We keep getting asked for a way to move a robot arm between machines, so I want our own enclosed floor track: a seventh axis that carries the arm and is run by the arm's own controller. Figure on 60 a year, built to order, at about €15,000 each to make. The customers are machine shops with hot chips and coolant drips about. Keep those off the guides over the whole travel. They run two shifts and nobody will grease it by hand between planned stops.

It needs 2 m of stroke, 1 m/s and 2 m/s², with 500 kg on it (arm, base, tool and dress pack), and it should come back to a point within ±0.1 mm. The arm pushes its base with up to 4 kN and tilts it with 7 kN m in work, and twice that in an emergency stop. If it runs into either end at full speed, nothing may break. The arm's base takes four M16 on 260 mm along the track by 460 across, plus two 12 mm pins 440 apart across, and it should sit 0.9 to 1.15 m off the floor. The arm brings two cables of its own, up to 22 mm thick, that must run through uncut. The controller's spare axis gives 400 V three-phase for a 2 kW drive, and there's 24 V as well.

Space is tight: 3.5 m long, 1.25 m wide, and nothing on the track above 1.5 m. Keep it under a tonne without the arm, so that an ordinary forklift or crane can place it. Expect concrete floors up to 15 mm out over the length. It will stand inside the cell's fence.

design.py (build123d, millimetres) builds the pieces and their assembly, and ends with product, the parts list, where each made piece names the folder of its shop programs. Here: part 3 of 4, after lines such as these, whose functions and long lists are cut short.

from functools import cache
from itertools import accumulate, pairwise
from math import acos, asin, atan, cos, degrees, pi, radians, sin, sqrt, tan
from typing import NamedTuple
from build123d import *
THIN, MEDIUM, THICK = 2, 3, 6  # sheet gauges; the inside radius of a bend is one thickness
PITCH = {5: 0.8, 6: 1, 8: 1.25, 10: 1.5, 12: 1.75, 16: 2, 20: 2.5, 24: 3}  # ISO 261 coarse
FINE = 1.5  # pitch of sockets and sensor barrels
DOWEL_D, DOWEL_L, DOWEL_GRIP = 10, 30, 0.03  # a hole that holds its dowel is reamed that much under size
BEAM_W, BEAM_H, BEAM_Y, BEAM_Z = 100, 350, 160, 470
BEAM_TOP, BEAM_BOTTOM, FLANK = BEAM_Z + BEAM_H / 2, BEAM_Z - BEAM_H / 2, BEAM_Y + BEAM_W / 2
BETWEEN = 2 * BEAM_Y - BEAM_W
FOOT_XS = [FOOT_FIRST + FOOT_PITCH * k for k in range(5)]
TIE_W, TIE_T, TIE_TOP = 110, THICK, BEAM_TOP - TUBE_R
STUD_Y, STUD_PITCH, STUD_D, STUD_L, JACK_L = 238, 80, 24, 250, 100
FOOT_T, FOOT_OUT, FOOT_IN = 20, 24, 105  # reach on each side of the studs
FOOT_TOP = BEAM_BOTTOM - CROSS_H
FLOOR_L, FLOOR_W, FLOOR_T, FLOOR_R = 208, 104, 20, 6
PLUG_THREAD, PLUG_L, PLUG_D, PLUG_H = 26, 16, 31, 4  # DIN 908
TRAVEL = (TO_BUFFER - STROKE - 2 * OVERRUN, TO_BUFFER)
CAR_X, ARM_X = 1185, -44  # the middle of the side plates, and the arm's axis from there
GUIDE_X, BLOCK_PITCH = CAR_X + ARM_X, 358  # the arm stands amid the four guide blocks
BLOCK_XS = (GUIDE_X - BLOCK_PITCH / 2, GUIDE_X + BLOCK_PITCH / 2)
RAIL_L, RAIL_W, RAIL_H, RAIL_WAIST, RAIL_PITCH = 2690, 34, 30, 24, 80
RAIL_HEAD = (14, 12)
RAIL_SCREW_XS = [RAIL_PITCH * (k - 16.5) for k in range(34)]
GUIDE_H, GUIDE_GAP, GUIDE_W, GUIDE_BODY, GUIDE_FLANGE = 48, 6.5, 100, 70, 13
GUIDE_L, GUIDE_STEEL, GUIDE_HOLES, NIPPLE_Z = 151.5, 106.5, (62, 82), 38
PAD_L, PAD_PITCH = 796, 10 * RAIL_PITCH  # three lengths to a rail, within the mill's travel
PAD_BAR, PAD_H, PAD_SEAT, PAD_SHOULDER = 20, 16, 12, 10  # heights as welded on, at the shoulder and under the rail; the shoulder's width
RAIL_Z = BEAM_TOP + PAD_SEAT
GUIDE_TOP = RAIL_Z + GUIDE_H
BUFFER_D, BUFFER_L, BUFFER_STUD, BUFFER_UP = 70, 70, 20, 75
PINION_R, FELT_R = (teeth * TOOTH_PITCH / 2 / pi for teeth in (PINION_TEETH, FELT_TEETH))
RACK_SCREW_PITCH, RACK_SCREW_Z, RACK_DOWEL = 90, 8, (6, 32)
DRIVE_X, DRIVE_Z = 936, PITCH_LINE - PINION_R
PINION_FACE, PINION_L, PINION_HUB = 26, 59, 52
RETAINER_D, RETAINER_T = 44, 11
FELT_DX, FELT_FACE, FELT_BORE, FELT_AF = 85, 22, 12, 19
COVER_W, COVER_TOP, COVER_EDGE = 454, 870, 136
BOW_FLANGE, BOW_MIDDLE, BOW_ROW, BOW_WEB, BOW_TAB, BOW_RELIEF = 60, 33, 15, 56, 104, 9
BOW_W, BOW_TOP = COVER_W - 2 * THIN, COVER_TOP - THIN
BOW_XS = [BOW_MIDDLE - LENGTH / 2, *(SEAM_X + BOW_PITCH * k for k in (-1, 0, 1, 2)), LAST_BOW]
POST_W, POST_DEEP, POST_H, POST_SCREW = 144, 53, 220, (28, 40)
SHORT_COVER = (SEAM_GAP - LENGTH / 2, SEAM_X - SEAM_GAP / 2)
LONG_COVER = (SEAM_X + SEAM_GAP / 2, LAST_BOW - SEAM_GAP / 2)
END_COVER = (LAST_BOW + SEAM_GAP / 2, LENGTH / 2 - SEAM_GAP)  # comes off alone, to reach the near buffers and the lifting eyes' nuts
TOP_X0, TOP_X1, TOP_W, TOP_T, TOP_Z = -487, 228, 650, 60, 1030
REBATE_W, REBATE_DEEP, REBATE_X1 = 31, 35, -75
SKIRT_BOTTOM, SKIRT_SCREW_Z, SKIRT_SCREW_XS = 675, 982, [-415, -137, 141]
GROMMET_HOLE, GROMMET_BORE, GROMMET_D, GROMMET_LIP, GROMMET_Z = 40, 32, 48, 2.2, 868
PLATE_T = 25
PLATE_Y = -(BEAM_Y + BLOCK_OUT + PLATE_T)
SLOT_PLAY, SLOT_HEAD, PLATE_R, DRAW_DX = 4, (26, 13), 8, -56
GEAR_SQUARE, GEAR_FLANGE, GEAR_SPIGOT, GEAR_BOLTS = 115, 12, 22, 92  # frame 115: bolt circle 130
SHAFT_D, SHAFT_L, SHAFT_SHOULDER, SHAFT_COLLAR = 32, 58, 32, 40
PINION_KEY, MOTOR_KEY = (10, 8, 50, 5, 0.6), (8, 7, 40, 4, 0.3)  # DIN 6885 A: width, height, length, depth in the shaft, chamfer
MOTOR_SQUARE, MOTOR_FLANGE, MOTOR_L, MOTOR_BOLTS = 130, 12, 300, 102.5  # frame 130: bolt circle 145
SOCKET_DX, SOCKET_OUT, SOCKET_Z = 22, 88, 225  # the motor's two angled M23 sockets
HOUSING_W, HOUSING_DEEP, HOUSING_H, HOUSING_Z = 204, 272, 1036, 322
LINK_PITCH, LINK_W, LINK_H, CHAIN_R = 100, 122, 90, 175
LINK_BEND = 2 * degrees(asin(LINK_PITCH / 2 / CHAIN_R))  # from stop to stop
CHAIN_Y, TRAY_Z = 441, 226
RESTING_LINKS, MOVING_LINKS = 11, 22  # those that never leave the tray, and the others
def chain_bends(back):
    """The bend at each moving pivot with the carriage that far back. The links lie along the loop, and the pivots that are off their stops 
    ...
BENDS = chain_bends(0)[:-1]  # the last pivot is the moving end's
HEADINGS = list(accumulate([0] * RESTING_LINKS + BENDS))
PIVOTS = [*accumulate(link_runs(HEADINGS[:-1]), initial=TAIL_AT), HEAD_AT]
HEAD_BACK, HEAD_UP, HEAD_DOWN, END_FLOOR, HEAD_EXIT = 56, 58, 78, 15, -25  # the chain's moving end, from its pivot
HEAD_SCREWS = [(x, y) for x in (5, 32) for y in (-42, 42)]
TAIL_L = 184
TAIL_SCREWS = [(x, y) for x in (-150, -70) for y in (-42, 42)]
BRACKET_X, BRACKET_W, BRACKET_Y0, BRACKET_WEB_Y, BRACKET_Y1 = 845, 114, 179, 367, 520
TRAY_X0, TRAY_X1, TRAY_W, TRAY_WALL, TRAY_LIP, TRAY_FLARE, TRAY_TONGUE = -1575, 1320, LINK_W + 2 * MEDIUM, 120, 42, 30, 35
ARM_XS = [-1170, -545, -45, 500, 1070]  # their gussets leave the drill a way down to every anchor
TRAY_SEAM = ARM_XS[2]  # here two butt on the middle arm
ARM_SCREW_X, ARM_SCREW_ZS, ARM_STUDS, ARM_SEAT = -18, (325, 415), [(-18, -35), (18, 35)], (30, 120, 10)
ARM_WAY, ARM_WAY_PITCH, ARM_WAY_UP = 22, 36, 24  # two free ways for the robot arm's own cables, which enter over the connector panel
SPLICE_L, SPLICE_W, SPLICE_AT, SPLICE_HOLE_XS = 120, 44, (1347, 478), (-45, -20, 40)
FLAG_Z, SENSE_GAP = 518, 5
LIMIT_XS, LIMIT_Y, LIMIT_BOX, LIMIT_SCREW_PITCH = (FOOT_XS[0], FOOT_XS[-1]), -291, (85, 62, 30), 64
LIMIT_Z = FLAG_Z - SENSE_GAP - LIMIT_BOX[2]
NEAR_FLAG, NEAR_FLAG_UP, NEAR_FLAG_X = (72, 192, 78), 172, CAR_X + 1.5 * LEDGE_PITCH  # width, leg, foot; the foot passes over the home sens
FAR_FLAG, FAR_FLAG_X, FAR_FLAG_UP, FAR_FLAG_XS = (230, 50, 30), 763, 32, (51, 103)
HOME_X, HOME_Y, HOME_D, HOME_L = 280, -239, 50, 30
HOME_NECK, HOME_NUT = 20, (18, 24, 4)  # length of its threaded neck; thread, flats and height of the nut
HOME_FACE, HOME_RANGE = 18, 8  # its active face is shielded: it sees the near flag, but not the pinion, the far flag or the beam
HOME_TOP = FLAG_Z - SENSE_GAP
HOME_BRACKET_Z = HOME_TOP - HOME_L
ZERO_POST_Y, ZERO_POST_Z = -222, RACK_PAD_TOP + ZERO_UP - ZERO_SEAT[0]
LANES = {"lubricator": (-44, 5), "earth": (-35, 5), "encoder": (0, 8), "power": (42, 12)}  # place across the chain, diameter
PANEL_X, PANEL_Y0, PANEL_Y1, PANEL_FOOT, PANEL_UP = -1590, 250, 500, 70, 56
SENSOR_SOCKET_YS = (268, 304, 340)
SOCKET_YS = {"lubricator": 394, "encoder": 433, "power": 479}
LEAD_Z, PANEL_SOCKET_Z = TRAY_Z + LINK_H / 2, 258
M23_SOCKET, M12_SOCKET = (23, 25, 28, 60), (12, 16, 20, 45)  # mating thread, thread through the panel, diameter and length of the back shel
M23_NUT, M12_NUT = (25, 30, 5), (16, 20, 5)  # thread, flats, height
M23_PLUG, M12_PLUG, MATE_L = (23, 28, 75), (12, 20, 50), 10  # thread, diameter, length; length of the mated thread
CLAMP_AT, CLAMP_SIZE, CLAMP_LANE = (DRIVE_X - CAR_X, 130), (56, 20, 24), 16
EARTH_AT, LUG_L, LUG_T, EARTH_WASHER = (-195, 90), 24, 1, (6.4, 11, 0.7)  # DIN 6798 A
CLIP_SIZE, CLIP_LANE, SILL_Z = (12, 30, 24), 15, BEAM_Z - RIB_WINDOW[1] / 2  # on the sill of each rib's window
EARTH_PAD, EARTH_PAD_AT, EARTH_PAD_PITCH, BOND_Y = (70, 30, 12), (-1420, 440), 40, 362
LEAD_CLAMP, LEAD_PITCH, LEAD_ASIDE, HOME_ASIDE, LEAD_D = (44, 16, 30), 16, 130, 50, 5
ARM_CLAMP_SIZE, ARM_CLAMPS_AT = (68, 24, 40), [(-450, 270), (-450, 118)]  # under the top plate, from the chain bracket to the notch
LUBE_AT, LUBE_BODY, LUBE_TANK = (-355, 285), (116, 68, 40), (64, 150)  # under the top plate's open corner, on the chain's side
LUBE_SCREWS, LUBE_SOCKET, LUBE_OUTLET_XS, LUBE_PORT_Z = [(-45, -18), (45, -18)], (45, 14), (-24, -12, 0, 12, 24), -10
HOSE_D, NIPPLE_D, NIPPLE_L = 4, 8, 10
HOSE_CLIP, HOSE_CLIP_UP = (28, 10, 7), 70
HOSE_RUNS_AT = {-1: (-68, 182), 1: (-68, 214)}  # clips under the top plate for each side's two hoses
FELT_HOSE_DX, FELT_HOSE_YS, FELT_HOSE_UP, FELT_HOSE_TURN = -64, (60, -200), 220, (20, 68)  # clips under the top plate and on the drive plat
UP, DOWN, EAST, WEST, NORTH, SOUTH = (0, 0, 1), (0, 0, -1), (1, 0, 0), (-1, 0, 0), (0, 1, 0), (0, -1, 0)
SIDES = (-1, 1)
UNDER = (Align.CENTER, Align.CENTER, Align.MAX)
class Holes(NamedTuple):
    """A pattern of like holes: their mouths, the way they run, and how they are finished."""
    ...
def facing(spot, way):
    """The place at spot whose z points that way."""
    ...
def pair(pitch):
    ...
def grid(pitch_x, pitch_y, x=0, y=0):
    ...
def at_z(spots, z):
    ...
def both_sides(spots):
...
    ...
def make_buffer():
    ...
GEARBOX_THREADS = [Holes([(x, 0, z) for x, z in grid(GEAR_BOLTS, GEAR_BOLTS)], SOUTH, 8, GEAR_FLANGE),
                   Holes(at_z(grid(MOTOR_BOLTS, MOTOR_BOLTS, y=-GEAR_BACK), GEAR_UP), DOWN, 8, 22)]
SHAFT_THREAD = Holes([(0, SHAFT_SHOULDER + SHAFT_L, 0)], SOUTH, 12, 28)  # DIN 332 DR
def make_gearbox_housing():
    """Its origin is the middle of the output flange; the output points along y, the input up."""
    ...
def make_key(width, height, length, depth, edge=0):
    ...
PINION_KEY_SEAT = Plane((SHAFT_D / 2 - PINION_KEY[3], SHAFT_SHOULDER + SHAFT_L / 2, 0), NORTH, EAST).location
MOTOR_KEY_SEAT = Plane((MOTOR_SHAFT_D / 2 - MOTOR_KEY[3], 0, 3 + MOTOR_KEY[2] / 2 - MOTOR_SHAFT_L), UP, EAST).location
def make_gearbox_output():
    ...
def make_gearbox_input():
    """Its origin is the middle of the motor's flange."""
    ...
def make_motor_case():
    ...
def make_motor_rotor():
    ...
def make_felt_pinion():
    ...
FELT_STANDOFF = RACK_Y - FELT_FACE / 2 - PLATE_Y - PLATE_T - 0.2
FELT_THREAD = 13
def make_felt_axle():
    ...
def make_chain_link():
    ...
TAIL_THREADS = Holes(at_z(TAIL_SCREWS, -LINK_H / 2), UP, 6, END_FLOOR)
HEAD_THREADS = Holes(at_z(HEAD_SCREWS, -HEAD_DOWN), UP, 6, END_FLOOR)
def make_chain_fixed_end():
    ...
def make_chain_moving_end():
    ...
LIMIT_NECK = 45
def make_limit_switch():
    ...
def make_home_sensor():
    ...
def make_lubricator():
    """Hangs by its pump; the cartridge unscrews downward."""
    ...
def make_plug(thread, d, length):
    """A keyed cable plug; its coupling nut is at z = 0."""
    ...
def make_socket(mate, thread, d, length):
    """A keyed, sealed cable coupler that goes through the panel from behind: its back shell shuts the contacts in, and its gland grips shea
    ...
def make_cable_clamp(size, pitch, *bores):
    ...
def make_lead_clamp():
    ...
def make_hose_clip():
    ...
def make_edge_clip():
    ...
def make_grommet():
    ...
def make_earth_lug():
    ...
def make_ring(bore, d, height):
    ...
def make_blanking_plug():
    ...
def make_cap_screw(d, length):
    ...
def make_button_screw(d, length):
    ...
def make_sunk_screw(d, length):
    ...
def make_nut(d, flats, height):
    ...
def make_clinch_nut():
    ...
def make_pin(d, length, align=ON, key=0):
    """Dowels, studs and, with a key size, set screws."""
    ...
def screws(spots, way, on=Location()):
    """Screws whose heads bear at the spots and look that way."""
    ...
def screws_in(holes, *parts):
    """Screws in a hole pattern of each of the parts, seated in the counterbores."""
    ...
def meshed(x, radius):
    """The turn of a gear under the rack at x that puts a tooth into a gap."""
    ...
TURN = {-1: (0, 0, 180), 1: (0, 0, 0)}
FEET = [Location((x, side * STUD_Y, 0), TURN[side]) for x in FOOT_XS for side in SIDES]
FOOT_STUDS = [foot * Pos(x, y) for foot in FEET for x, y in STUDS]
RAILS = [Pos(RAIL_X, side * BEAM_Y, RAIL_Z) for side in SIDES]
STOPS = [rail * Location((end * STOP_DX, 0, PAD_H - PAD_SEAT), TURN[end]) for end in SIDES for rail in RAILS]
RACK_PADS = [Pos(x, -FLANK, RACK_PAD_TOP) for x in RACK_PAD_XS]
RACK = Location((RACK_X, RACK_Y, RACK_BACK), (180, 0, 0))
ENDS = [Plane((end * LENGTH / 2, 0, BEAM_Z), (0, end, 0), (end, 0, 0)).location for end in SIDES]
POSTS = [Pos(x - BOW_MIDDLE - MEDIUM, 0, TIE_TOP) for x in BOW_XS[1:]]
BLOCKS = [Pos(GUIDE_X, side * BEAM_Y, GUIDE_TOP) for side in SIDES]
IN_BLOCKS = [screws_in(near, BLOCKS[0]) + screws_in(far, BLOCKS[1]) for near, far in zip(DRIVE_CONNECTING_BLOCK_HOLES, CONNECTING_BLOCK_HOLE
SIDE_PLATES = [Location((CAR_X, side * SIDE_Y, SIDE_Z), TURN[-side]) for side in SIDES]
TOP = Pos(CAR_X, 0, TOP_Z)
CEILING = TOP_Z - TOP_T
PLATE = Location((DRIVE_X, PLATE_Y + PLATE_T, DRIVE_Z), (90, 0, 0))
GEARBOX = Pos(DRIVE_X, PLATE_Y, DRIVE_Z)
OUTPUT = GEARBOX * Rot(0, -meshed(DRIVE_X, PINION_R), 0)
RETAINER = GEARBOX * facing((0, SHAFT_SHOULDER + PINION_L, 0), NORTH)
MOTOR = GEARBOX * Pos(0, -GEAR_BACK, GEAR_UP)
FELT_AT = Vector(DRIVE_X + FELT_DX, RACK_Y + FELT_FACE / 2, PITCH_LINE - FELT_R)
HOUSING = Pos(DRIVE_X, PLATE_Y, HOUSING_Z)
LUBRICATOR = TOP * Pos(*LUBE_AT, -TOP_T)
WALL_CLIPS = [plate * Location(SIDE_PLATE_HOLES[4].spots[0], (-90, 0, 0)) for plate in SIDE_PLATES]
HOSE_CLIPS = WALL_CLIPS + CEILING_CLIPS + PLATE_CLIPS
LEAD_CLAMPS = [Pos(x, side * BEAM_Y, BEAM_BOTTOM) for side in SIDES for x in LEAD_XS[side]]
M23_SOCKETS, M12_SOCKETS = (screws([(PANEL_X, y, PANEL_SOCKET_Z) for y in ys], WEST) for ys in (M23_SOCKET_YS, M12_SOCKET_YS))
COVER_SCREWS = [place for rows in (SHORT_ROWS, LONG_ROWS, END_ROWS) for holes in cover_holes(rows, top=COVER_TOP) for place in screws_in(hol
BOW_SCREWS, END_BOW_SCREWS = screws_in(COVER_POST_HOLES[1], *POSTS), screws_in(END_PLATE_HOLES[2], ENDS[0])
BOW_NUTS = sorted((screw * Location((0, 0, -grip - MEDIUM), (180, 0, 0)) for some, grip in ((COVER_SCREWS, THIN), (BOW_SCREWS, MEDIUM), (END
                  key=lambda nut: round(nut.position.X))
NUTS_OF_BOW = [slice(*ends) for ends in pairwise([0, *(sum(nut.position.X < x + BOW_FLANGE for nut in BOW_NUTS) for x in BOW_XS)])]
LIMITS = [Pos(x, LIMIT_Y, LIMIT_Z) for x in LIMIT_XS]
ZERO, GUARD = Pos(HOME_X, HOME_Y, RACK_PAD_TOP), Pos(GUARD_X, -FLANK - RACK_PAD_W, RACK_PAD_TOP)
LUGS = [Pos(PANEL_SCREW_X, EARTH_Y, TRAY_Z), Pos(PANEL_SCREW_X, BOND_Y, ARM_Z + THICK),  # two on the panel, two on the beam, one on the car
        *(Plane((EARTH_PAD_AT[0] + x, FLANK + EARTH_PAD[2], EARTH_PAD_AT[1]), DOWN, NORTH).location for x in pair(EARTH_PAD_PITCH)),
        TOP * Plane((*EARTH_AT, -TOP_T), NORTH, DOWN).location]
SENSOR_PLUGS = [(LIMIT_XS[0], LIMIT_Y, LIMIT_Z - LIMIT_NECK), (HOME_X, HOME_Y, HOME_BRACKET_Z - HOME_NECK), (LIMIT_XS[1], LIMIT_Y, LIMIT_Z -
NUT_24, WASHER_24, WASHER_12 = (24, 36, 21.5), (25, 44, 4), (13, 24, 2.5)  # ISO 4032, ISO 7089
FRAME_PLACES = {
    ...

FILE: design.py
    "Cross rib": [Plane((x - THICK / 2, 0, BEAM_Z), NORTH, EAST).location for x in FOOT_XS],
    "Cross tie": [post * Pos(POST_SCREW[0], 0, -TIE_T) for post in POSTS],
    "Foot plate": [foot * Pos(0, 0, FOOT_TOP - FOOT_T) for foot in FEET],
    "Rail pad": [rail * Location((PAD_PITCH * k, 0, -PAD_SEAT), TURN[side]) for k in (-1, 0, 1) for side, rail in zip(SIDES, RAILS)],
    "Stop pad": [stop * Pos(0, 0, -PAD_H) for stop in STOPS],
    "Guard rack pad": RACK_PADS[:1],
    "Rack pad": RACK_PADS[1::2],
    "Home rack pad": RACK_PADS[2:3],
    "Tray arm pad": [Location((x + ARM_SCREW_X, FLANK, sum(ARM_SCREW_ZS) / 2), (-90, 0, 0)) for x in ARM_XS],
    "Earth pad": [Location((EARTH_PAD_AT[0], FLANK, EARTH_PAD_AT[1]), (-90, 0, 0))],
    "Floor plate": FEET,
    "Levelling stud": [stud * Pos(0, 0, STUD_L) for stud in FOOT_STUDS],
    "Stud lock nut": [stud * Pos(0, 0, FLOOR_T) for stud in FOOT_STUDS],  # clamps the stud in the floor plate's thread
    "Levelling nut": [stud * Pos(0, 0, FOOT_TOP - FOOT_T - NUT_24[2]) for stud in FOOT_STUDS],
    "Foot washer": [stud * Pos(0, 0, FOOT_TOP) for stud in FOOT_STUDS],
    "Foot nut": [stud * Pos(0, 0, FOOT_TOP + WASHER_24[2]) for stud in FOOT_STUDS],
    "Jack screw": [foot * Pos(0, 0, FLOOR_T + JACK_L) for foot in FEET],
    "Profile rail": RAILS,
    "Rail screw": [rail * Pos(x, 0, RAIL_H - RAIL_HEAD[1]) for rail in RAILS for x in RAIL_SCREW_XS],
    "Stop block": STOPS,
    "Stop screw": screws_in(STOP_BLOCK_HOLES[0], *STOPS),
    "Buffer": screws_in(STOP_BLOCK_HOLES[1], *STOPS),
    "Rack": [RACK],
    "Rack screw": screws_in(RACK_HOLES[0], RACK),
    "Rack dowel": [place * Pos(0, 0, -RACK_DOWEL[1] - 2) for place in screws_in(RACK_HOLES[1], RACK)],
    "End plate": ENDS,
    "End plate screw": screws_in(END_PLATE_HOLES[0], *ENDS),
    "Blanking plug": screws_in(END_PLATE_HOLES[1], *ENDS),
    "End bow screw": END_BOW_SCREWS,
    "Cover post": POSTS,
    "Post screw": screws_in(COVER_POST_HOLES[0], *POSTS),
    "Cover bow": [Pos(x - BOW_MIDDLE, 0, BOW_TOP) for x in BOW_XS],
    "Bow nut": BOW_NUTS,
    "Bow screw": BOW_SCREWS,
    "Short cover": [Pos(SHORT_COVER[0], 0, COVER_TOP)],
    "Long cover": [Pos(LONG_COVER[0], 0, COVER_TOP)],
    "End cover": [Pos(END_COVER[0], 0, COVER_TOP)],
    "Cover screw": COVER_SCREWS,
    "Tray arm": [Pos(x, FLANK + ARM_SEAT[2], ARM_Z) for x in ARM_XS],
    "Tray arm screw": screws([(x + ARM_SCREW_X, FLANK + ARM_SEAT[2] + THICK, z) for x in ARM_XS for z in ARM_SCREW_ZS], NORTH),
    "Far tray": [Pos(TRAY_X0, CHAIN_Y, TRAY_Z)],
    "Near tray": [Pos(TRAY_SEAM, CHAIN_Y, TRAY_Z)],
    "Tray stud": screws([(x, CHAIN_Y + y, TRAY_Z) for x, y in TRAY_STUDS], DOWN),
    "Tray nut": screws([(x, CHAIN_Y + y, ARM_Z) for x, y in TRAY_STUDS], DOWN),
    "Tray splice": [Pos(*SPLICE_AT, ARM_Z)],
    "Tray screw": screws(at_z(SPLICE_SCREWS + PANEL_SCREWS[:2], TRAY_Z), UP),
    "Connector panel": [Location((PANEL_X, PANEL_Y, ARM_Z), (0, 0, -90))],
    "Power socket": M23_SOCKETS[:1],
    "Encoder socket": M23_SOCKETS[1:],
    "Signal socket": M12_SOCKETS,
    "Motor socket nut": M23_SOCKETS,
    "Signal socket nut": M12_SOCKETS,
    "Frame earth lug": LUGS[:-1],
    "Frame earth toothed washer": [lug * Pos(0, 0, LUG_T) for lug in LUGS[:-1]],
    "Frame earth screw": [lug * Pos(0, 0, LUG_T + EARTH_WASHER[2]) for lug in LUGS[:-1]],
    "Cable clip": [Pos(x, 1.5 * CLIP_LANE, SILL_Z) for x in FOOT_XS[1:]],
    "Lead clamp": LEAD_CLAMPS,
    "Lead clamp screw": [clamp * facing((LEAD_PITCH / 2, 0, -LEAD_CLAMP[2]), DOWN) for clamp in LEAD_CLAMPS],
    "Chain fixed end": [Pos(PIVOTS[0])],
    "Fixed end screw": screws(at_z(TAIL_SCREWS, -LINK_H / 2 - THIN), DOWN, Pos(PIVOTS[0])),
    "Limit bracket": [Location((x, -FLANK, LIMIT_Z), (180, 0, 0)) for x in LIMIT_XS],
    "Home bracket": [Location((HOME_X, -FLANK, HOME_BRACKET_Z), (180, 0, 0))],
    "Limit bracket screw": screws([(x, -FLANK - THICK, z) for x, z in LIMIT_SCREWS], SOUTH),
    "Home bracket screw": screws([(x, -FLANK - MEDIUM, z) for x, z in HOME_SCREWS], SOUTH),
    "Limit sensor": LIMITS,
    "Limit sensor screw": [limit * Pos(x, 0, LIMIT_BOX[2] - 6) for limit in LIMITS for x in pair(LIMIT_SCREW_PITCH)],
    "Home sensor": [Pos(HOME_X, HOME_Y, HOME_TOP)],
    "Home sensor nut": [facing((HOME_X, HOME_Y, HOME_BRACKET_Z - MEDIUM), DOWN)],
    "Sensor plug": screws(SENSOR_PLUGS, DOWN),
    "Zero holder": [ZERO],
    "Zero holder screw": screws_in(ZERO_HOLDER_HOLES[0], ZERO),
    "Zero post": [Pos(HOME_X, ZERO_POST_Y, ZERO_POST_Z)],
    "Zero post screw": screws_in(ZERO_HOLDER_HOLES[1], ZERO),
    "Slotted guard": [GUARD],
    "Guard screw": screws(at_z(GUARD_SCREWS, THIN), UP, GUARD),
}
CARRIAGE_PLACES = {
    "Top plate": [TOP],
    "Guide block": [Location((x, side * BEAM_Y, RAIL_Z), TURN[-end]) for side in SIDES for end, x in zip(SIDES, BLOCK_XS)],
    "Drive connecting block": BLOCKS[:1],
    "Connecting block": BLOCKS[1:],
    "Guide screw": IN_BLOCKS[0],
    "Inner guide screw": IN_BLOCKS[2],
    "Ledge screw": IN_BLOCKS[3],
    "Ledge dowel": [place * Pos(0, 0, -DOWEL_L / 2) for place in IN_BLOCKS[1]],
    "Side plate": SIDE_PLATES,
    "Top dowel": [place * Pos(0, 0, -DOWEL_L / 2) for place in screws_in(SIDE_PLATE_HOLES[1], *SIDE_PLATES)],
    "Top screw": screws_in(TOP_SCREW_HOLES, TOP),
    "Arm pad": [TOP * place for place in ARM_PAD_PLACES],
    "Arm pad screw": screws_in(ARM_PAD_HOLES[0], *(TOP * place for place in ARM_PAD_PLACES)),
    "Near skirt": [Pos(CAR_X + TOP_X1, -TOP_W / 2, SKIRT_BOTTOM)],
    "Far skirt": [Pos(CAR_X + TOP_X1, TOP_W / 2, SKIRT_BOTTOM)],
    "Skirt screw": [facing((CAR_X + x, side * (TOP_W / 2 + MEDIUM), SKIRT_SCREW_Z), (0, side, 0)) for side in SIDES for x in SKIRT_XS[side]],
    "Grommet": [facing((GROMMET_XS[side], side * TOP_W / 2, GROMMET_Z), (0, side, 0)) for side in SIDES],
    "Chain bracket": [Pos(BRACKET_X, BRACKET_WEB_Y, TOP_Z)],
    "Chain bracket screw": screws_in(BRACKET_HOLES, TOP * Pos(0, 0, THICK)),
    "Chain moving end": [Pos(PIVOTS[-1])],
    "Moving end screw": screws(at_z(HEAD_SCREWS, -HEAD_DOWN - THICK), DOWN, Pos(PIVOTS[-1])),
    "Drive plate": [PLATE],
    "Drive washer": screws_in(APRON_HOLES[0], Pos(0, SLOT_HEAD[1] - PLATE_T, 0) * BLOCKS[0]),
    "Drive bolt": screws_in(APRON_HOLES[0], Pos(0, SLOT_HEAD[1] - PLATE_T - WASHER_12[2], 0) * BLOCKS[0]),
    "Mesh adjusting screw": [TOP * Pos(*DRAW_AT, -REBATE_DEEP)],
    "Gearbox housing": [GEARBOX],
    "Gearbox screw": screws(at_z(grid(GEAR_BOLTS, GEAR_BOLTS), 0), DOWN, PLATE),

    "Servo motor": [MOTOR],
    "Motor screw": screws(at_z(grid(MOTOR_BOLTS, MOTOR_BOLTS), MOTOR_FLANGE), UP, MOTOR),
    "Power plug": screws([(-SOCKET_DX, SOCKET_OUT, SOCKET_Z)], DOWN, MOTOR),
    "Encoder plug": screws([(SOCKET_DX, SOCKET_OUT, SOCKET_Z)], DOWN, MOTOR),
    "Felt pinion axle": [Location((FELT_AT.X, PLATE_Y + PLATE_T, FELT_AT.Z), (-90, 0, 0))],
    "Housing shell": [HOUSING],
    "Housing closed side": [HOUSING * Pos(-HOUSING_W / 2, 0, 0)],
    "Housing open side": [HOUSING * Pos(HOUSING_W / 2, 0, 0)],
    "Housing screw": screws(at_z(HOUSING_SCREWS, PLATE_T + THIN), UP, PLATE),
    "Far flag": [Pos(FAR_FLAG_X, PLATE_Y + PLATE_T, FLAG_Z)],
    "Flag screw": screws(at_z(PLATE_FLAG_SCREWS, -MEDIUM), DOWN, PLATE),
    "Near flag": [Pos(NEAR_FLAG_X, PLATE_Y + PLATE_T - THICK, FLAG_Z)],
    "Near flag screw": screws_in(APRON_HOLES[1], Pos(0, -THICK, 0) * BLOCKS[0]),
    "Lubricator": [LUBRICATOR],
    "Lubricator screw": screws(at_z(LUBE_SCREWS, -LUBE_BODY[2]), DOWN, LUBRICATOR),
    "Arm cable clamp": [TOP * Pos(*spot, -TOP_T) for spot in ARM_CLAMPS_AT],
    "Arm cable clamp screw": screws(at_z(ARM_CLAMPS_AT, -TOP_T - ARM_CLAMP_SIZE[2]), DOWN, TOP),
    "Hose clip": HOSE_CLIPS,
    "Hose clip screw": [clip * Pos(0, 0, HOSE_CLIP[2]) for clip in HOSE_CLIPS],
    "Lubricator plug": screws([(*LUBE_SOCKET, -LUBE_BODY[2])], DOWN, LUBRICATOR),
    "Cable clamp": [TOP * Pos(x, y, -TOP_T) for x, y in both_sides([CLAMP_AT])],
    "Cable clamp screw": screws(at_z(both_sides([CLAMP_AT]), -TOP_T - CLAMP_SIZE[2]), DOWN, TOP),
    "Carriage earth lug": LUGS[-1:],
    "Carriage earth toothed washer": [LUGS[-1] * Pos(0, 0, LUG_T)],
    "Carriage earth screw": [LUGS[-1] * Pos(0, 0, LUG_T + EARTH_WASHER[2])],
}
PINION_PLACES = {
    "Gearbox output": [OUTPUT],
    "Pinion key": [OUTPUT * PINION_KEY_SEAT],
    "Pinion": [OUTPUT * Location((0, SHAFT_SHOULDER + PINION_L, 0), (90, 0, 0))],
    "Pinion retainer": [RETAINER],
    "Pinion screw": [RETAINER * Pos(0, 0, RETAINER_T)],
}
ROTOR_PLACES = {"Motor rotor": [MOTOR], "Motor key": [MOTOR * MOTOR_KEY_SEAT], "Gearbox input": [MOTOR]}
PLACES = {
    **FRAME_PLACES, **CARRIAGE_PLACES, **PINION_PLACES, **ROTOR_PLACES,
    "Felt pinion": [Location(FELT_AT, (90, 0, 0)) * Rot(0, 0, meshed(FELT_AT.X, FELT_R))],
    "Chain link": [Location(pivot, (0, -heading, 0)) for pivot, heading in zip(PIVOTS, HEADINGS)],
}


def placed(name, piece):
    return [place * piece for place in PLACES[name]]


def copies(*names):
    return [f"{name}-{k + 1}" for name in names for k in range(len(PLACES[name]))]


# ================================================================ the chain as it rolls, and the leads in it
SPEED, ACCELERATION = 1000, 2000


def traverse(start, end):
    """A move of the carriage with its ramps, in short steps, the chain rolling along."""
    count = round(abs(end - start) / (LINK_PITCH / 5))
    step = (end - start) / count
    moves = []
    for k in range(count):
        x, ramp = start + step * (k + 1), abs(step) * (min(k, count - 1 - k) + 0.5)
        links = {f"chain {i + 1}": round(bend - drawn, 5) for i, (bend, drawn) in enumerate(zip(chain_bends(abs(x)), BENDS))}
        moves.append({"move": {"track": x, **links}, "seconds": abs(step) / min(SPEED, sqrt(2 * ACCELERATION * ramp)), "steady": True})
    return moves


def via(body, spot, way):
    return [body, list(spot), list(way)]


def through_chain(name):
    """From the chain's fixed end through every link, and down out of its moving end."""
    across = Vector(0, LANES[name][0], 0)
    links = [via(f"link {k + 1}", (a + b) / 2 + across, (b - a).normalized()) for k, (a, b) in enumerate(pairwise(PIVOTS[RESTING_LINKS:]))]
    head = PIVOTS[-1] + across
    return [via("frame", PIVOTS[0] + across - Vector(TAIL_L, 0, 0), EAST), via("frame", PIVOTS[RESTING_LINKS] + across - Vector(LINK_PITCH / 2, 0, 0), EAST), *links,
            via("carriage", head + Vector(HEAD_EXIT + 50, 0, 0), WEST), via("carriage", head + Vector(HEAD_EXIT, 0, -50), DOWN),
            via("carriage", head + Vector(HEAD_EXIT, 0, -HEAD_DOWN), DOWN)]


def at_socket(y, socket, way=EAST):
    return via("frame", (PANEL_X + THICK + socket[3], y, PANEL_SOCKET_Z), way)


def through_skirt(side, dx, dz):
    return via("carriage", (GROMMET_XS[side] + dx, side * (TOP_W + MEDIUM) / 2, GROMMET_Z + dz), SOUTH)


def motor_lead(name, end, finish, in_grommet):
    clamps = [via("carriage", (DRIVE_X + end * CLAMP_LANE, y, CEILING - CLAMP_SIZE[2] / 2), SOUTH) for y in (CLAMP_AT[1] + 15, -CLAMP_AT[1] - 15)]
    plug = (MOTOR * Pos(end * SOCKET_DX, SOCKET_OUT, SOCKET_Z - M23_PLUG[2])).position
    return {"d": LANES[name][1], "finish": finish, "through": [
        at_socket(SOCKET_YS[name], M23_SOCKET), *through_chain(name), through_skirt(1, *in_grommet), *clamps, through_skirt(-1, 7 * end, 0), via("carriage", plug, UP)]}


def sensor_lead(k):
    """From the plug down the drive beam's flank, through a clamp under it, through the ribs' windows, and under the tray beam to the panel."""
    x, y, z = SENSOR_PLUGS[k]
    inward, cross, flank, bend = LEAD_XS[-1][k], LEAD_XS[-1][0] + LEAD_PITCH * k, -FLANK - LEAD_D, 7 * LEAD_D
    aside = [via("frame", (inward - bend, flank, LEAD_Z + 2 * bend), EAST)] if inward > x else []  # past a cross tube
    way = [via("frame", (x, y, z - M12_PLUG[2]), DOWN), *aside, via("frame", (inward, flank, LEAD_Z + bend), DOWN), via("frame", (inward, flank + bend, LEAD_Z), NORTH)]
    if k:
        lane, window = CLIP_LANE * k, SILL_Z + CLIP_SIZE[2] / 4
        way += [via("frame", (inward, -BETWEEN / 2, LEAD_Z), NORTH), via("frame", (inward - 120, lane, window), WEST),
                via("frame", (cross + 150, lane, window), WEST), via("frame", (cross, BETWEEN / 2, LEAD_Z), NORTH)]
    way += [via("frame", (cross, SENSOR_SOCKET_YS[k] - bend, LEAD_Z), NORTH), via("frame", (cross - bend, SENSOR_SOCKET_YS[k], LEAD_Z), WEST),
            at_socket(SENSOR_SOCKET_YS[k], M12_SOCKET, WEST)]
    return {"d": LEAD_D, "finish": "black rubber", "through": way}


def oil_hose(outlet, *way):
    start = (LUBRICATOR * Pos(LUBE_OUTLET_XS[outlet], -LUBE_BODY[1] / 2 - NIPPLE_L, LUBE_PORT_Z)).position
    return {"d": HOSE_D, "finish": "white plastic", "through": [via("carriage", spot, heading) for spot, heading in ((start, SOUTH), *way)]}


def guide_hose(outlet, side, end):
    """Along the top plate, over the cover if need be, down inside a side plate, and through the connecting block's gate to a guide block."""
    bend, high, low = 5 * HOSE_D, CEILING - HOSE_D, RAIL_Z + NIPPLE_Z
    x, lane, wall = CAR_X + end * LEAD_PITCH / 2, HOSE_RUNS_AT[side][1] - side * end * LEAD_PITCH / 2, side * (BEAM_Y + HOSE_Y)
    along = [((CAR_X + LUBE_AT[0] + LUBE_OUTLET_XS[outlet] + 2 * bend, lane, high), EAST), ((x - 2 * bend, lane, high), EAST)]
    over = [((x, y, high), SOUTH) for y in (lane - 2 * bend, wall + 2 * bend)] if side < 0 else []
    down = [((x, wall, z), DOWN) for z in (high - 2 * bend, GUIDE_TOP + bend)]
    nipple = (GUIDE_X + end * ((BLOCK_PITCH - GUIDE_L) / 2 - NIPPLE_L), side * BEAM_Y, low)
    return oil_hose(outlet, *along, *over, *down, *(((x, wall - side * k * bend, GUIDE_TOP), (0, -side, 0)) for k in (1, 2)), (nipple, (end, 0, 0)))


def felt_hose():
    """Across under the top plate, down the drive plate's neck, and over the pinion's hub."""
    bend, high, wall = 10 * HOSE_D, CEILING - HOSE_D, PLATE_Y + PLATE_T + HOSE_D
    x, low = DRIVE_X + FELT_HOSE_DX - LEAD_PITCH / 2, DRIVE_Z + FELT_HOSE_TURN[1] + LEAD_PITCH / 2
    nipple = (FELT_AT.X, PLATE_Y + PLATE_T + FELT_STANDOFF / 2, FELT_AT.Z + FELT_AF / 2 + NIPPLE_L)
    return oil_hose(0, *(((x, y, high), SOUTH) for y in (FELT_HOSE_YS[0] + bend, wall + bend)), *(((x, wall, z), DOWN) for z in (high - bend, low + bend)),
                    *(((along, wall, low), EAST) for along in (x + bend, DRIVE_X + FELT_HOSE_TURN[0] + bend / 2)), (nipple, DOWN))


# ================================================================ words of the parts list and the order of assembly
STEEL, S355, C45, IRON = "mild steel S235", "structural steel S355", "steel C45", "ductile iron"
GREY, LIGHT, WHITE, YELLOW = "#808080 paint", "#c0c2c2 paint", "#f0eef0 paint", "#fcfc72 paint"
TURQUOISE, LAVENDER, ZINC = "#50f0cc paint", "#b0acce paint", "zinc steel"
MADE = {
    "Drive beam": (S355, GREY), "Tray beam": (S355, GREY), "Beam cap": (STEEL, GREY), "Cross tube": (STEEL, LIGHT), "Cross tube cap": (STEEL, LIGHT),
    "Cross rib": (STEEL, GREY), "Cross tie": (STEEL, LIGHT), "Foot plate": (STEEL, WHITE), "Rail pad": (STEEL, LIGHT), "Stop pad": (S355, LIGHT),
    "Rack pad": (STEEL, LIGHT), "Guard rack pad": (STEEL, LIGHT), "Home rack pad": (STEEL, LIGHT), "Tray arm pad": (STEEL, GREY), "Earth pad": (STEEL, GREY),
    "Floor plate": (STEEL, "#9ba1a1 paint"), "End plate": (STEEL, "#3c92ae paint"), "Stop block": (S355, "blackened steel"),
    "Cover post": (STEEL, ZINC), "Cover bow": (STEEL, ZINC), "Short cover": (STEEL, YELLOW), "Long cover": (STEEL, YELLOW), "End cover": (STEEL, YELLOW),
    "Far tray": (STEEL, TURQUOISE), "Near tray": (STEEL, TURQUOISE), "Tray arm": (STEEL, TURQUOISE),
    "Tray splice": (STEEL, TURQUOISE), "Connector panel": (STEEL, TURQUOISE),
    "Limit bracket": (STEEL, ZINC), "Home bracket": (STEEL, GREY), "Near flag": (STEEL, GREY), "Far flag": (STEEL, ZINC),
    "Zero holder": (C45, "#34322c paint"), "Zero post": (C45, ZINC), "Slotted guard": (STEEL, "#68686c paint"),
    "Connecting block": (IRON, LAVENDER), "Drive connecting block": (IRON, LAVENDER),
    "Side plate": (S355, LAVENDER), "Top plate": (IRON, "#dafcdb paint"), "Arm pad": (STEEL, "#f2f101 paint"),
    "Near skirt": (STEEL, "#dc6cdc paint"), "Far skirt": (STEEL, LAVENDER), "Chain bracket": (STEEL, "#cdcfce paint"), "Drive plate": (STEEL, "#2c5868 paint"),
    "Pinion retainer": (C45, "blackened steel"),
    "Housing shell": (STEEL, WHITE), "Housing closed side": (STEEL, WHITE), "Housing open side": (STEEL, WHITE),
}


def bought(name, what, material, finish, grams, *threads, **more):
    return {name: {"bought": what, "material": material, "finish": finish, "grams": grams, **({"threads": list(threads)} if threads else {}), **more}}


def standard(what, *names, finish="zinc steel"):
    return {name: {"bought": what, "finish": finish} for name in names}


def male(d, pitch, spot, way, length):
    return {"male": True, "d": d, "pitch": pitch, "from": list(spot), "to": list(Vector(spot) + Vector(way) * length)}


def female(*patterns):
    return [{**male(holes.d, holes.pitch, spot, holes.along, holes.depth), "male": False} for holes in patterns for spot in holes.spots]


def put(what, way=UP, travel=300):
    return {"put": copies(what) if isinstance(what, str) else what, "from": list(way), "travel": travel}


def drive_in(name, which=slice(None), travel=80):
    """Steps that bring copies in along their own axes, one step for each direction."""
    ways = {}
    for copy, place in list(zip(copies(name), PLACES[name]))[which]:
        ways.setdefault(tuple(round(v) for v in place.z_axis.direction), []).append(copy)
    return [put(some, way, travel) for way, some in ways.items()]


def group(name, way, travel, *steps):
    return [{"group": name, "steps": list(steps)}, put([f"@{name}"], way, travel)]


def fit_clips(which):
    return [*drive_in("Hose clip", which), *drive_in("Hose clip screw", which)]


def fit_bow(k):
    return group(f"bow {k + 1}", UP, 300, {"put": [f"Cover bow-{k + 1}"]}, *drive_in("Bow nut", NUTS_OF_BOW[k], 20))


if __name__ == "__main__":
    assembly = Compound(children=[
        *placed("Drive beam", make_drive_beam()),  # Drive beam
        *placed("Tray beam", make_tray_beam()),  # Tray beam
        *placed("Beam cap", make_beam_cap()),  # Beam cap
        *placed("Cross tube", make_cross_tube()),  # Cross tube
        *placed("Cross tube cap", make_cross_tube_cap()),  # Cross tube cap
        *placed("Cross rib", make_cross_rib()),  # Cross rib
        *placed("Cross tie", make_cross_tie()),  # Cross tie
        *placed("Foot plate", make_foot_plate()),  # Foot plate
        *placed("Rail pad", make_rail_pad()),  # Rail pad
        *placed("Stop pad", make_stop_pad()),  # Stop pad
        *placed("Guard rack pad", make_guard_rack_pad()),  # Guard rack pad
        *placed("Rack pad", make_rack_pad()),  # Rack pad
        *placed("Home rack pad", make_home_rack_pad()),  # Home rack pad
        *placed("Tray arm pad", make_tray_arm_pad()),  # Tray arm pad
        *placed("Earth pad", make_earth_pad()),  # Earth pad
        *placed("Floor plate", make_floor_plate()),  # Floor plate
        *placed("Levelling stud", make_pin(STUD_D, STUD_L, UNDER)),  # Levelling stud
        *placed("Stud lock nut", make_nut(*NUT_24)),  # Stud lock nut
        *placed("Levelling nut", make_nut(*NUT_24)),  # Levelling nut
        *placed("Foot washer", make_ring(*WASHER_24)),  # Foot washer
        *placed("Foot nut", make_nut(*NUT_24)),  # Foot nut
        *placed("Jack screw", make_pin(20, JACK_L, UNDER, key=10)),  # Jack screw
        *placed("Profile rail", make_profile_rail()),  # Profile rail
        *placed("Rail screw", make_cap_screw(8, 30)),  # Rail screw
        *placed("Stop block", make_stop_block()),  # Stop block
        *placed("Stop screw", make_cap_screw(12, 40)),  # Stop screw
        *placed("Buffer", make_buffer()),  # Buffer
        *placed("Rack", make_rack()),  # Rack
        *placed("Rack screw", make_cap_screw(6, 25)),  # Rack screw
        *placed("Rack dowel", make_pin(*RACK_DOWEL)),  # Rack dowel
        *placed("End plate", make_end_plate()),  # End plate
        *placed("End plate screw", make_sunk_screw(12, 25)),  # End plate screw
        *placed("Blanking plug", make_blanking_plug()),  # Blanking plug
        *placed("End bow screw", make_button_screw(6, 20)),  # End bow screw
        *placed("Cover post", make_cover_post()),  # Cover post
        *placed("Post screw", make_button_screw(6, 12)),  # Post screw
        *placed("Cover bow", make_cover_bow()),  # Cover bow
        *placed("Bow nut", make_clinch_nut()),  # Bow nut
        *placed("Bow screw", make_button_screw(6, 12)),  # Bow screw
        *placed("Short cover", make_short_cover()),  # Short cover
        *placed("Long cover", make_long_cover()),  # Long cover
        *placed("End cover", make_end_cover()),  # End cover
        *placed("Cover screw", make_button_screw(6, 10)),  # Cover screw
        *placed("Tray arm", make_tray_arm()),  # Tray arm
        *placed("Tray arm screw", make_cap_screw(8, 20)),  # Tray arm screw
        *placed("Far tray", make_far_tray()),  # Far tray
        *placed("Near tray", make_near_tray()),  # Near tray
        *placed("Tray stud", make_pin(6, 16)),  # Tray stud
        *placed("Tray nut", make_nut(6, 10, 5.2)),  # Tray nut
        *placed("Tray splice", make_tray_splice()),  # Tray splice
        *placed("Tray screw", make_button_screw(6, 10)),  # Tray screw
        *placed("Connector panel", make_connector_panel()),  # Connector panel
        *placed("Power socket", make_socket(*M23_SOCKET)),  # Power socket
        *placed("Encoder socket", make_socket(*M23_SOCKET)),  # Encoder socket
        *placed("Signal socket", make_socket(*M12_SOCKET)),  # Signal socket
        *placed("Motor socket nut", make_nut(*M23_NUT)),  # Motor socket nut
        *placed("Signal socket nut", make_nut(*M12_NUT)),  # Signal socket nut
        *placed("Frame earth lug", make_earth_lug()),  # Frame earth lug
        *placed("Frame earth toothed washer", make_ring(*EARTH_WASHER)),  # Frame earth toothed washer
        *placed("Cable clip", make_edge_clip()),  # Cable clip
        *placed("Lead clamp", make_lead_clamp()),  # Lead clamp
        *placed("Lead clamp screw", make_cap_screw(5, 40)),  # Lead clamp screw
        *placed("Frame earth screw", make_button_screw(6, 12)),  # Frame earth screw
        *placed("Chain fixed end", make_chain_fixed_end()),  # Chain fixed end
        *placed("Fixed end screw", make_button_screw(6, 16)),  # Fixed end screw
        *placed("Limit bracket", make_limit_bracket()),  # Limit bracket
        *placed("Home bracket", make_home_bracket()),  # Home bracket
        *placed("Limit bracket screw", make_button_screw(5, 12)),  # Limit bracket screw
        *placed("Home bracket screw", make_button_screw(5, 12)),  # Home bracket screw
        *placed("Limit sensor", make_limit_switch()),  # Limit sensor
        *placed("Limit sensor screw", make_cap_screw(5, 30)),  # Limit sensor screw
        *placed("Home sensor", make_home_sensor()),  # Home sensor
        *placed("Home sensor nut", make_nut(*HOME_NUT)),  # Home sensor nut
        *placed("Sensor plug", make_plug(*M12_PLUG)),  # Sensor plug
        *placed("Zero holder", make_zero_holder()),  # Zero holder
        *placed("Zero holder screw", make_cap_screw(5, 25)),  # Zero holder screw
        *placed("Zero post", make_zero_post()),  # Zero post
        *placed("Zero post screw", make_cap_screw(5, 16)),  # Zero post screw
        *placed("Slotted guard", make_slotted_guard()),  # Slotted guard
        *placed("Guard screw", make_cap_screw(5, 10)),  # Guard screw
        *placed("Top plate", make_top_plate()),  # Top plate
        *placed("Guide block", make_guide_block()),  # Guide block
        *placed("Drive connecting block", make_drive_connecting_block()),  # Drive connecting block
        *placed("Connecting block", make_connecting_block()),  # Connecting block
        *placed("Guide screw", make_cap_screw(10, 70)),  # Guide screw
        *placed("Inner guide screw", make_cap_screw(10, 35)),  # Inner guide screw
        *placed("Ledge screw", make_cap_screw(10, 35)),  # Ledge screw
        *placed("Ledge dowel", make_pin(DOWEL_D, DOWEL_L)),  # Ledge dowel
        *placed("Side plate", make_side_plate()),  # Side plate
        *placed("Top dowel", make_pin(DOWEL_D, DOWEL_L)),  # Top dowel
        *placed("Top screw", make_cap_screw(10, 65)),  # Top screw
        *placed("Arm pad", make_arm_pad()),  # Arm pad
        *placed("Arm pad screw", make_cap_screw(8, 20)),  # Arm pad screw
        *placed("Near skirt", make_near_skirt()),  # Near skirt
        *placed("Far skirt", make_far_skirt()),  # Far skirt
        *placed("Skirt screw", make_button_screw(6, 16)),  # Skirt screw
        *placed("Grommet", make_grommet()),  # Grommet
        *placed("Chain bracket", make_chain_bracket()),  # Chain bracket
        *placed("Chain bracket screw", make_button_screw(6, 20)),  # Chain bracket screw
        *placed("Chain moving end", make_chain_moving_end()),  # Chain moving end
        *placed("Moving end screw", make_button_screw(6, 20)),  # Moving end screw
        *placed("Drive plate", make_drive_plate()),  # Drive plate
        *placed("Drive washer", make_ring(*WASHER_12)),  # Drive washer
        *placed("Drive bolt", make_cap_screw(12, 40)),  # Drive bolt
        *placed("Mesh adjusting screw", make_cap_screw(6, 40)),  # Mesh adjusting screw
        *placed("Gearbox housing", make_gearbox_housing()),  # Gearbox housing
        *placed("Gearbox screw", make_cap_screw(8, 40)),  # Gearbox screw
        *placed("Servo motor", make_motor_case()),  # Servo motor
        *placed("Motor screw", make_cap_screw(8, 30)),  # Motor screw
        *placed("Power plug", make_plug(*M23_PLUG)),  # Power plug
        *placed("Encoder plug", make_plug(*M23_PLUG)),  # Encoder plug
        *placed("Felt pinion axle", make_felt_axle()),  # Felt pinion axle
        *placed("Housing shell", make_housing_shell()),  # Housing shell
        *placed("Housing closed side", make_housing_closed_side()),  # Housing closed side
        *placed("Housing open side", make_housing_open_side()),  # Housing open side
        *placed("Housing screw", make_button_screw(6, 12)),  # Housing screw
        *placed("Far flag", make_far_flag()),  # Far flag
        *placed("Flag screw", make_button_screw(6, 12)),  # Flag screw
        *placed("Near flag", make_near_flag()),  # Near flag
        *placed("Near flag screw", make_button_screw(6, 20)),  # Near flag screw
        *placed("Lubricator", make_lubricator()),  # Lubricator
        *placed("Lubricator screw", make_cap_screw(6, 50)),  # Lubricator screw
        *placed("Arm cable clamp", make_cable_clamp(ARM_CLAMP_SIZE, ARM_WAY_PITCH, ARM_WAY, ARM_WAY)),  # Arm cable clamp
        *placed("Arm cable clamp screw", make_cap_screw(6, 50)),  # Arm cable clamp screw
        *placed("Hose clip", make_hose_clip()),  # Hose clip
        *placed("Hose clip screw", make_button_screw(5, 16)),  # Hose clip screw
        *placed("Lubricator plug", make_plug(*M12_PLUG)),  # Lubricator plug
        *placed("Cable clamp", make_cable_clamp(CLAMP_SIZE, 2 * CLAMP_LANE, LANES["power"][1], LANES["encoder"][1])),  # Cable clamp
        *placed("Cable clamp screw", make_cap_screw(6, 35)),  # Cable clamp screw
        *placed("Carriage earth lug", make_earth_lug()),  # Carriage earth lug
        *placed("Carriage earth toothed washer", make_ring(*EARTH_WASHER)),  # Carriage earth toothed washer
        *placed("Carriage earth screw", make_button_screw(6, 12)),  # Carriage earth screw
        *placed("Gearbox output", make_gearbox_output()),  # Gearbox output
        *placed("Pinion key", make_key(*PINION_KEY)),  # Pinion key
        *placed("Pinion", make_pinion()),  # Pinion
        *placed("Pinion retainer", make_pinion_retainer()),  # Pinion retainer
        *placed("Pinion screw", make_sunk_screw(12, 30)),  # Pinion screw
        *placed("Motor rotor", make_motor_rotor()),  # Motor rotor
        *placed("Motor key", make_key(*MOTOR_KEY)),  # Motor key
        *placed("Gearbox input", make_gearbox_input()),  # Gearbox input
        *placed("Felt pinion", make_felt_pinion()),  # Felt pinion
        *placed("Chain link", make_chain_link()),  # Chain link
    ])

    GUIDE = "profile rail and roller carriage 35, flanged, long, 2690 long, holes at 80, two blocks, 73 kN dynamic, 142 kN static"
    REDUCER = "right-angle planetary gearbox, frame 115, ratio 10, 230 N m, 4 arcmin"
    SERVO = "AC servo motor, flange 130, 400 V 2 kW, 3000 rpm, 6.4 N m rated, 19 N m peak, with 24 V brake 12 N m, PTC thermal protector and multi-turn absolute encoder"
    CHAIN = f"closed cable chain {LINK_W} x {LINK_H}, pitch {LINK_PITCH}, radius {CHAIN_R}, with separators and end connectors"
    OILER = "felt lubrication pinion, module 2, 18 teeth, helical, on its axle"
    PROXIMITY = f"inductive sensor, round head 50 x 30 on a neck M18 x 1, 24 V, shielded, active face {HOME_FACE}, range {HOME_RANGE} mm, with its nut"
    LOCK_WASHER = "toothed lock washer M6, DIN 6798 A"
    COUPLER = "bulkhead cable coupler with back shell and screen gland, IP67"
    BEAMS, CRANKS, LINKS = copies("Drive beam", "Tray beam"), copies("Drive connecting block", "Connecting block"), copies("Chain link")
    ORIGIN = (0, 0, 0)
    CARRIAGE_SIDES = [*copies("Guide block", "Drive connecting block", "Connecting block", "Guide screw", "Inner guide screw", "Ledge screw", "Ledge dowel", "Side plate"),
                      *(copy for name in ("Hose clip", "Hose clip screw") for copy in copies(name)[:len(WALL_CLIPS)])]
    PUSHED_BACK = {copy: [-120, 0, 0] for copy in CARRIAGE_SIDES}

    product = {
        "name": "Enclosed robot seventh axis track",
        "yearly": 60,
        "pieces": {
            **{name: {"folder": name.lower().replace(" ", "_"), "material": material, "finish": finish} for name, (material, finish) in MADE.items()},
            **bought("Rack", "helical rack, module 2, 24 x 24, induction hardened and ground, cut to 2880", C45, "#80802c paint", 11600),
            **bought("Pinion", "helical pinion, module 2, 30 teeth, 19.528 deg, case hardened and ground, quality 6, bore 32 H6 with keyway", "case-hardening steel 16MnCr5", "ground steel", 810),
            **bought("Profile rail", GUIDE, "bearing steel", "ground steel", 16300),
            **bought("Guide block", GUIDE, "bearing steel", "ground steel", 2400, *female(Holes(at_z(grid(*GUIDE_HOLES), GUIDE_H), DOWN, 10, GUIDE_FLANGE))),
            **bought("Buffer", "cellular polyurethane crane buffer 70 x 70 with M12 stud, 350 J at 25 kN, stroke 45", "polyurethane", "#f4f450 plastic", 280,
                     male(12, PITCH[12], ORIGIN, DOWN, BUFFER_STUD)),
            **bought("Gearbox housing", REDUCER, "aluminium", "#585458 paint", 8500, *female(*GEARBOX_THREADS)),
            **bought("Gearbox output", REDUCER, "steel", "ground steel", 4000, *female(SHAFT_THREAD)),
            **bought("Gearbox input", REDUCER, "steel", "ground steel", 1500),
            **bought("Servo motor", SERVO, "aluminium", "#26222a paint", 8500, *(male(23, 1, (x, SOCKET_OUT, SOCKET_Z), DOWN, MATE_L) for x in pair(2 * SOCKET_DX))),
            **bought("Motor rotor", SERVO, "steel", "ground steel", 3000),
            **bought("Pinion key", "parallel key DIN6885 A 10 x 8 x 50, steel C45", C45, "steel", 30),
            **bought("Motor key", "parallel key DIN6885 A 8 x 7 x 40, steel C45", C45, "steel", 17),
            **bought("Felt pinion", OILER, "felt", "#b03028 felt", 9),
            **bought("Felt pinion axle", OILER, "steel", "zinc steel", 135, male(10, PITCH[10], ORIGIN, DOWN, FELT_THREAD)),
            **bought("Lubricator", "automatic lubricator 24 V 5 W, clear cartridge of 250 cm3, five outlets", "aluminium", "black plastic", 1100,
                     male(12, 1, (*LUBE_SOCKET, -LUBE_BODY[2]), DOWN, MATE_L)),
            **bought("Chain link", CHAIN, "PA6-GF30", "#2c2c2c plastic", 290),
            **bought("Chain fixed end", CHAIN, "PA6-GF30", "#2c2c2c plastic", 620, *female(TAIL_THREADS)),
            **bought("Chain moving end", CHAIN, "PA6-GF30", "#fbfba5 plastic", 480, *female(HEAD_THREADS)),
            **bought("Limit sensor", "inductive overtravel sensor, block 85 x 62 x 30, 24 V, normally closed, range 15 mm", "PBT-GF30", "#a8aeb0 plastic", 280,
                     male(12, 1, (0, 0, -LIMIT_NECK), DOWN, MATE_L)),
            **bought("Home sensor", PROXIMITY, "PBT-GF30", "#34322c plastic", 130,
                     male(HOME_NUT[0], 1, (0, 0, -HOME_L), DOWN, HOME_NECK), male(12, 1, (0, 0, -HOME_L - HOME_NECK), DOWN, MATE_L)),
            **bought("Home sensor nut", PROXIMITY, "brass", "nickel", 8, *female(Holes([ORIGIN], UP, HOME_NUT[0], HOME_NUT[2], fine=1))),
            **{name: piece for name, what, (thread, _, _), grams in (
                ("Power plug", "circular cable plug M23, 8 pins, 630 V, 30 A", M23_PLUG, 120), ("Encoder plug", "circular cable plug M23, 12 pins, 160 V, 7 A", M23_PLUG, 110),
                ("Sensor plug", "circular cable plug M12 A, 4 pins, 250 V, 4 A", M12_PLUG, 25), ("Lubricator plug", "circular cable plug M12 A, 4 pins, 250 V, 4 A", M12_PLUG, 25))
               for piece in bought(name, what, "zinc", "#58585c plastic", grams, *female(Holes([ORIGIN], UP, thread, MATE_L + 1, fine=1))).values()},
            **{name: piece for name, what, (thread, _, height), grams in (
                ("Power socket", "M23, 8 pins, 630 V, 30 A", M23_NUT, 140), ("Encoder socket", "M23, 12 pins, 160 V, 7 A", M23_NUT, 130), ("Signal socket", "M12 A, 4 pins, 250 V, 4 A", M12_NUT, 50))
               for piece in bought(name, f"circular connector {what}, {COUPLER}", "brass", "nickel", grams, male(thread, FINE, (0, 0, -THICK), UP, THICK + height + 1)).values()},
            **bought("Motor socket nut", "lock nut M25 x 1.5", "brass", "nickel", 12, *female(Holes([ORIGIN], UP, M23_NUT[0], M23_NUT[2], fine=FINE))),
            **bought("Signal socket nut", "lock nut M16 x 1.5", "brass", "nickel", 6, *female(Holes([ORIGIN], UP, M12_NUT[0], M12_NUT[2], fine=FINE))),
            **bought("Frame earth lug", "ring terminal M6, 6 mm2", "copper", "tin", 4), **bought("Carriage earth lug", "ring terminal M6, 6 mm2", "copper", "tin", 4),
            **bought("Frame earth toothed washer", LOCK_WASHER, "spring steel", ZINC, 0.4), **bought("Carriage earth toothed washer", LOCK_WASHER, "spring steel", ZINC, 0.4),
            **bought("Cable clip", "edge clip for two 5 mm cables, on 6 mm plate", "PA6", "black plastic", 6),
            **bought("Cable clamp", "twin cable clamp for 12 and 8 mm", "PP", "black plastic", 22),
            **bought("Grommet", "open cable grommet, hole 40, bore 32, groove 3 wide", "rubber", "black rubber", 7, flexible=True),
            **bought("Blanking plug", "screw plug DIN908 M26x1.5, steel, hexagon socket 12", "steel", "blackened steel", 76, male(PLUG_THREAD, FINE, ORIGIN, DOWN, PLUG_L)),
            **bought("Lead clamp", "cable clamp for three 5 mm leads", "PP", "black plastic", 17),
            **bought("Arm cable clamp", "split twin cable clamp for 22 mm", "PP", "black plastic", 42),
            **bought("Hose clip", "twin clip for 4 mm tube", "PA6", "black plastic", 2),
            # Socket cap screws are 12.9, the others 10.9, studs 8.8. All but the earth screws go in with medium thread locker, which isn't drawn
            **standard(f"ROD M{STUD_D}x{STUD_L}", "Levelling stud"),  # with the thread rolled after tempering, as the arm bends them to and fro
            **standard("ISO4032 M24", "Stud lock nut", "Levelling nut", "Foot nut", finish="blackened steel"),
            **standard("ISO7089 M24", "Foot washer"), **standard("ISO4026 M20x100", "Jack screw", finish="blackened steel"),
            **standard("ISO4762 M12x40", "Stop screw", "Drive bolt", finish="blackened steel"),
            **standard("ISO4762 M10x70", "Guide screw", finish="blackened steel"), **standard("ISO4762 M10x65", "Top screw", finish="blackened steel"),
            **standard("ISO4762 M10x35", "Inner guide screw", "Ledge screw", finish="blackened steel"),
            **standard("ISO4762 M8x30", "Rail screw", "Motor screw", finish="blackened steel"),
            **standard("ISO4762 M8x40", "Gearbox screw", finish="blackened steel"),
            **standard("ISO4762 M8x20", "Tray arm screw", "Arm pad screw", finish="blackened steel"),
            **standard("ISO4762 M6x25", "Rack screw", finish="blackened steel"), **standard("ISO4762 M6x35", "Cable clamp screw"),
            **standard("ISO4762 M6x40", "Mesh adjusting screw"), **standard("ISO4762 M6x50", "Lubricator screw", "Arm cable clamp screw"),
            **standard("ISO4762 M5x30", "Limit sensor screw"), **standard("ISO4762 M5x40", "Lead clamp screw"),
            **standard("ISO4762 M5x25", "Zero holder screw", finish="blackened steel"), **standard("ISO4762 M5x16", "Zero post screw"), **standard("ISO4762 M5x10", "Guard screw"),
            **standard("ISO7380 M5x12", "Limit bracket screw", "Home bracket screw"), **standard("ISO7380 M5x16", "Hose clip screw"),
            **standard("ISO7380 M6x10", "Cover screw", "Tray screw", finish="blackened steel"), **standard("CLINCH M6", "Bow nut"),
            **standard("ISO7380 M6x12", "Post screw", "Bow screw", "Frame earth screw", "Carriage earth screw", "Housing screw", "Flag screw"),
            **standard("ISO7380 M6x16", "Skirt screw", "Fixed end screw", finish="blackened steel"),
            **standard("ISO7380 M6x20", "End bow screw", "Chain bracket screw", "Moving end screw", "Near flag screw"),
            **standard("ISO10642 M12x25", "End plate screw"), **standard("ISO10642 M12x30", "Pinion screw"),
            **standard("ISO7089 M12", "Drive washer"),
            **standard("ISO2338 10x30", "Ledge dowel", "Top dowel", finish="ground steel"), **standard("ISO2338 6x32", "Rack dowel", finish="ground steel"),
            **standard("STUD M6x16", "Tray stud"), **standard("ISO4032 M6", "Tray nut"),
        },

        "bodies": {
            "frame": [*copies(*FRAME_PLACES), *LINKS[:RESTING_LINKS]],  # these links are hinged like the rest, but never leave the tray
            "carriage": copies(*CARRIAGE_PLACES),
            "pinion": copies(*PINION_PLACES),
            "rotor": copies(*ROTOR_PLACES),
            "felt pinion": copies("Felt pinion"),
            **{f"link {k + 1}": [link] for k, link in enumerate(LINKS[RESTING_LINKS:])},
        },
        "joins": [
            # MAG welds, unbroken along the rail and stop pads, stitched along the rack's. The pads go on as plain bars, and all seats are milled in the welded frame.
            *([cap, BEAMS[k // 2], "weld"] for k, cap in enumerate(copies("Beam cap"))),
            *([part, beam_copy, "weld"] for part in copies("Cross tube", "Cross rib", "Cross tie") for beam_copy in BEAMS),
            *([part, f"Cross tube-{k // 2 + 1}", "weld"] for name in ("Cross tube cap", "Foot plate") for k, part in enumerate(copies(name))),
            *([pad, BEAMS[k % 2], "weld"] for k, pad in enumerate(copies("Rail pad", "Stop pad"))),
            *([pad, "Drive beam-1", "weld"] for pad in copies("Guard rack pad", "Rack pad", "Home rack pad")),
            *([pad, "Tray beam-1", "weld"] for pad in copies("Tray arm pad", "Earth pad")),
            # TIG corner seams, ground flush
            *([wall, "Housing shell-1", "weld"] for wall in copies("Housing closed side", "Housing open side")),
            # studs and nuts are self-clinching: the sheet flows into their grooves
            *([stud, "Far tray-1" if x < TRAY_SEAM else "Near tray-1", "press"] for stud, (x, _) in zip(copies("Tray stud"), TRAY_STUDS)),
            *([nut, bow, "press"] for bow, own in zip(copies("Cover bow"), NUTS_OF_BOW) for nut in copies("Bow nut")[own]),
            *([clip, rib, "clamp"] for clip, rib in zip(copies("Cable clip"), copies("Cross rib")[1:])),
            *([dowel, "Home rack pad-1", "press"] for dowel in copies("Rack dowel")),
            *([dowel, CRANKS[k // 2], "press"] for k, dowel in enumerate(copies("Ledge dowel"))),
            *([dowel, f"Side plate-{k // 2 + 1}", "press"] for k, dowel in enumerate(copies("Top dowel"))),
        ],
        "joints": [
            {"name": "track", "type": "slide", "on": "frame", "moves": "carriage", "at": [GUIDE_X, 0, GUIDE_TOP], "axis": EAST, "range": TRAVEL},
            {"name": "pinion", "type": "hinge", "on": "carriage", "moves": "pinion", "at": GEARBOX.position, "axis": SOUTH},
            {"name": "rotor", "type": "hinge", "on": "carriage", "moves": "rotor", "at": MOTOR.position, "axis": UP},
            {"name": "felt pinion", "type": "hinge", "on": "carriage", "moves": "felt pinion", "at": FELT_AT, "axis": SOUTH},
            *({"name": f"chain {k + 1}", "type": "hinge", "on": f"link {k}" if k else "frame", "moves": f"link {k + 1}", "at": PIVOTS[RESTING_LINKS + k],
               "axis": SOUTH, "range": [-bend, LINK_BEND - bend], "limp": True} for k, bend in enumerate(BENDS)),
        ],
        "loops": [{"between": [f"link {len(BENDS)}", "carriage"], "at": PIVOTS[-1], "axis": SOUTH}],
        "stops": [{"joint": "track", "at": TRAVEL[0], "between": ["Drive connecting block-1", "Buffer-1"]},
                  {"joint": "track", "at": TRAVEL[1], "between": ["Drive connecting block-1", "Buffer-3"]}],
        "couples": [
            {"follows": "pinion", "drive": "track", "ratio": degrees(1 / PINION_R), "between": ["Pinion-1", "Rack-1"]},
            {"follows": "rotor", "drive": "pinion", "ratio": 10, "between": ["Gearbox input-1", "Gearbox output-1"], "unit": True},
            {"follows": "felt pinion", "drive": "track", "ratio": degrees(1 / FELT_R), "between": ["Felt pinion-1", "Rack-1"]},
        ],
        # 6.4 and 19 N m at the motor, ratio 10, efficiency 0.9, pinion radius 31.8
        "drives": [{"joint": "track", "by": ["Servo motor-1", "Motor rotor-1"], "rated": 1800, "peak": 5300, "speed": SPEED, "brake": True}],
        "tools": [{"on": "Top plate-1", "at": [GUIDE_X, 0, TOP_Z], "payload_kg": 500}],
        "carries": [{"on": ["Top plate-1"], "newtons": 4900}],
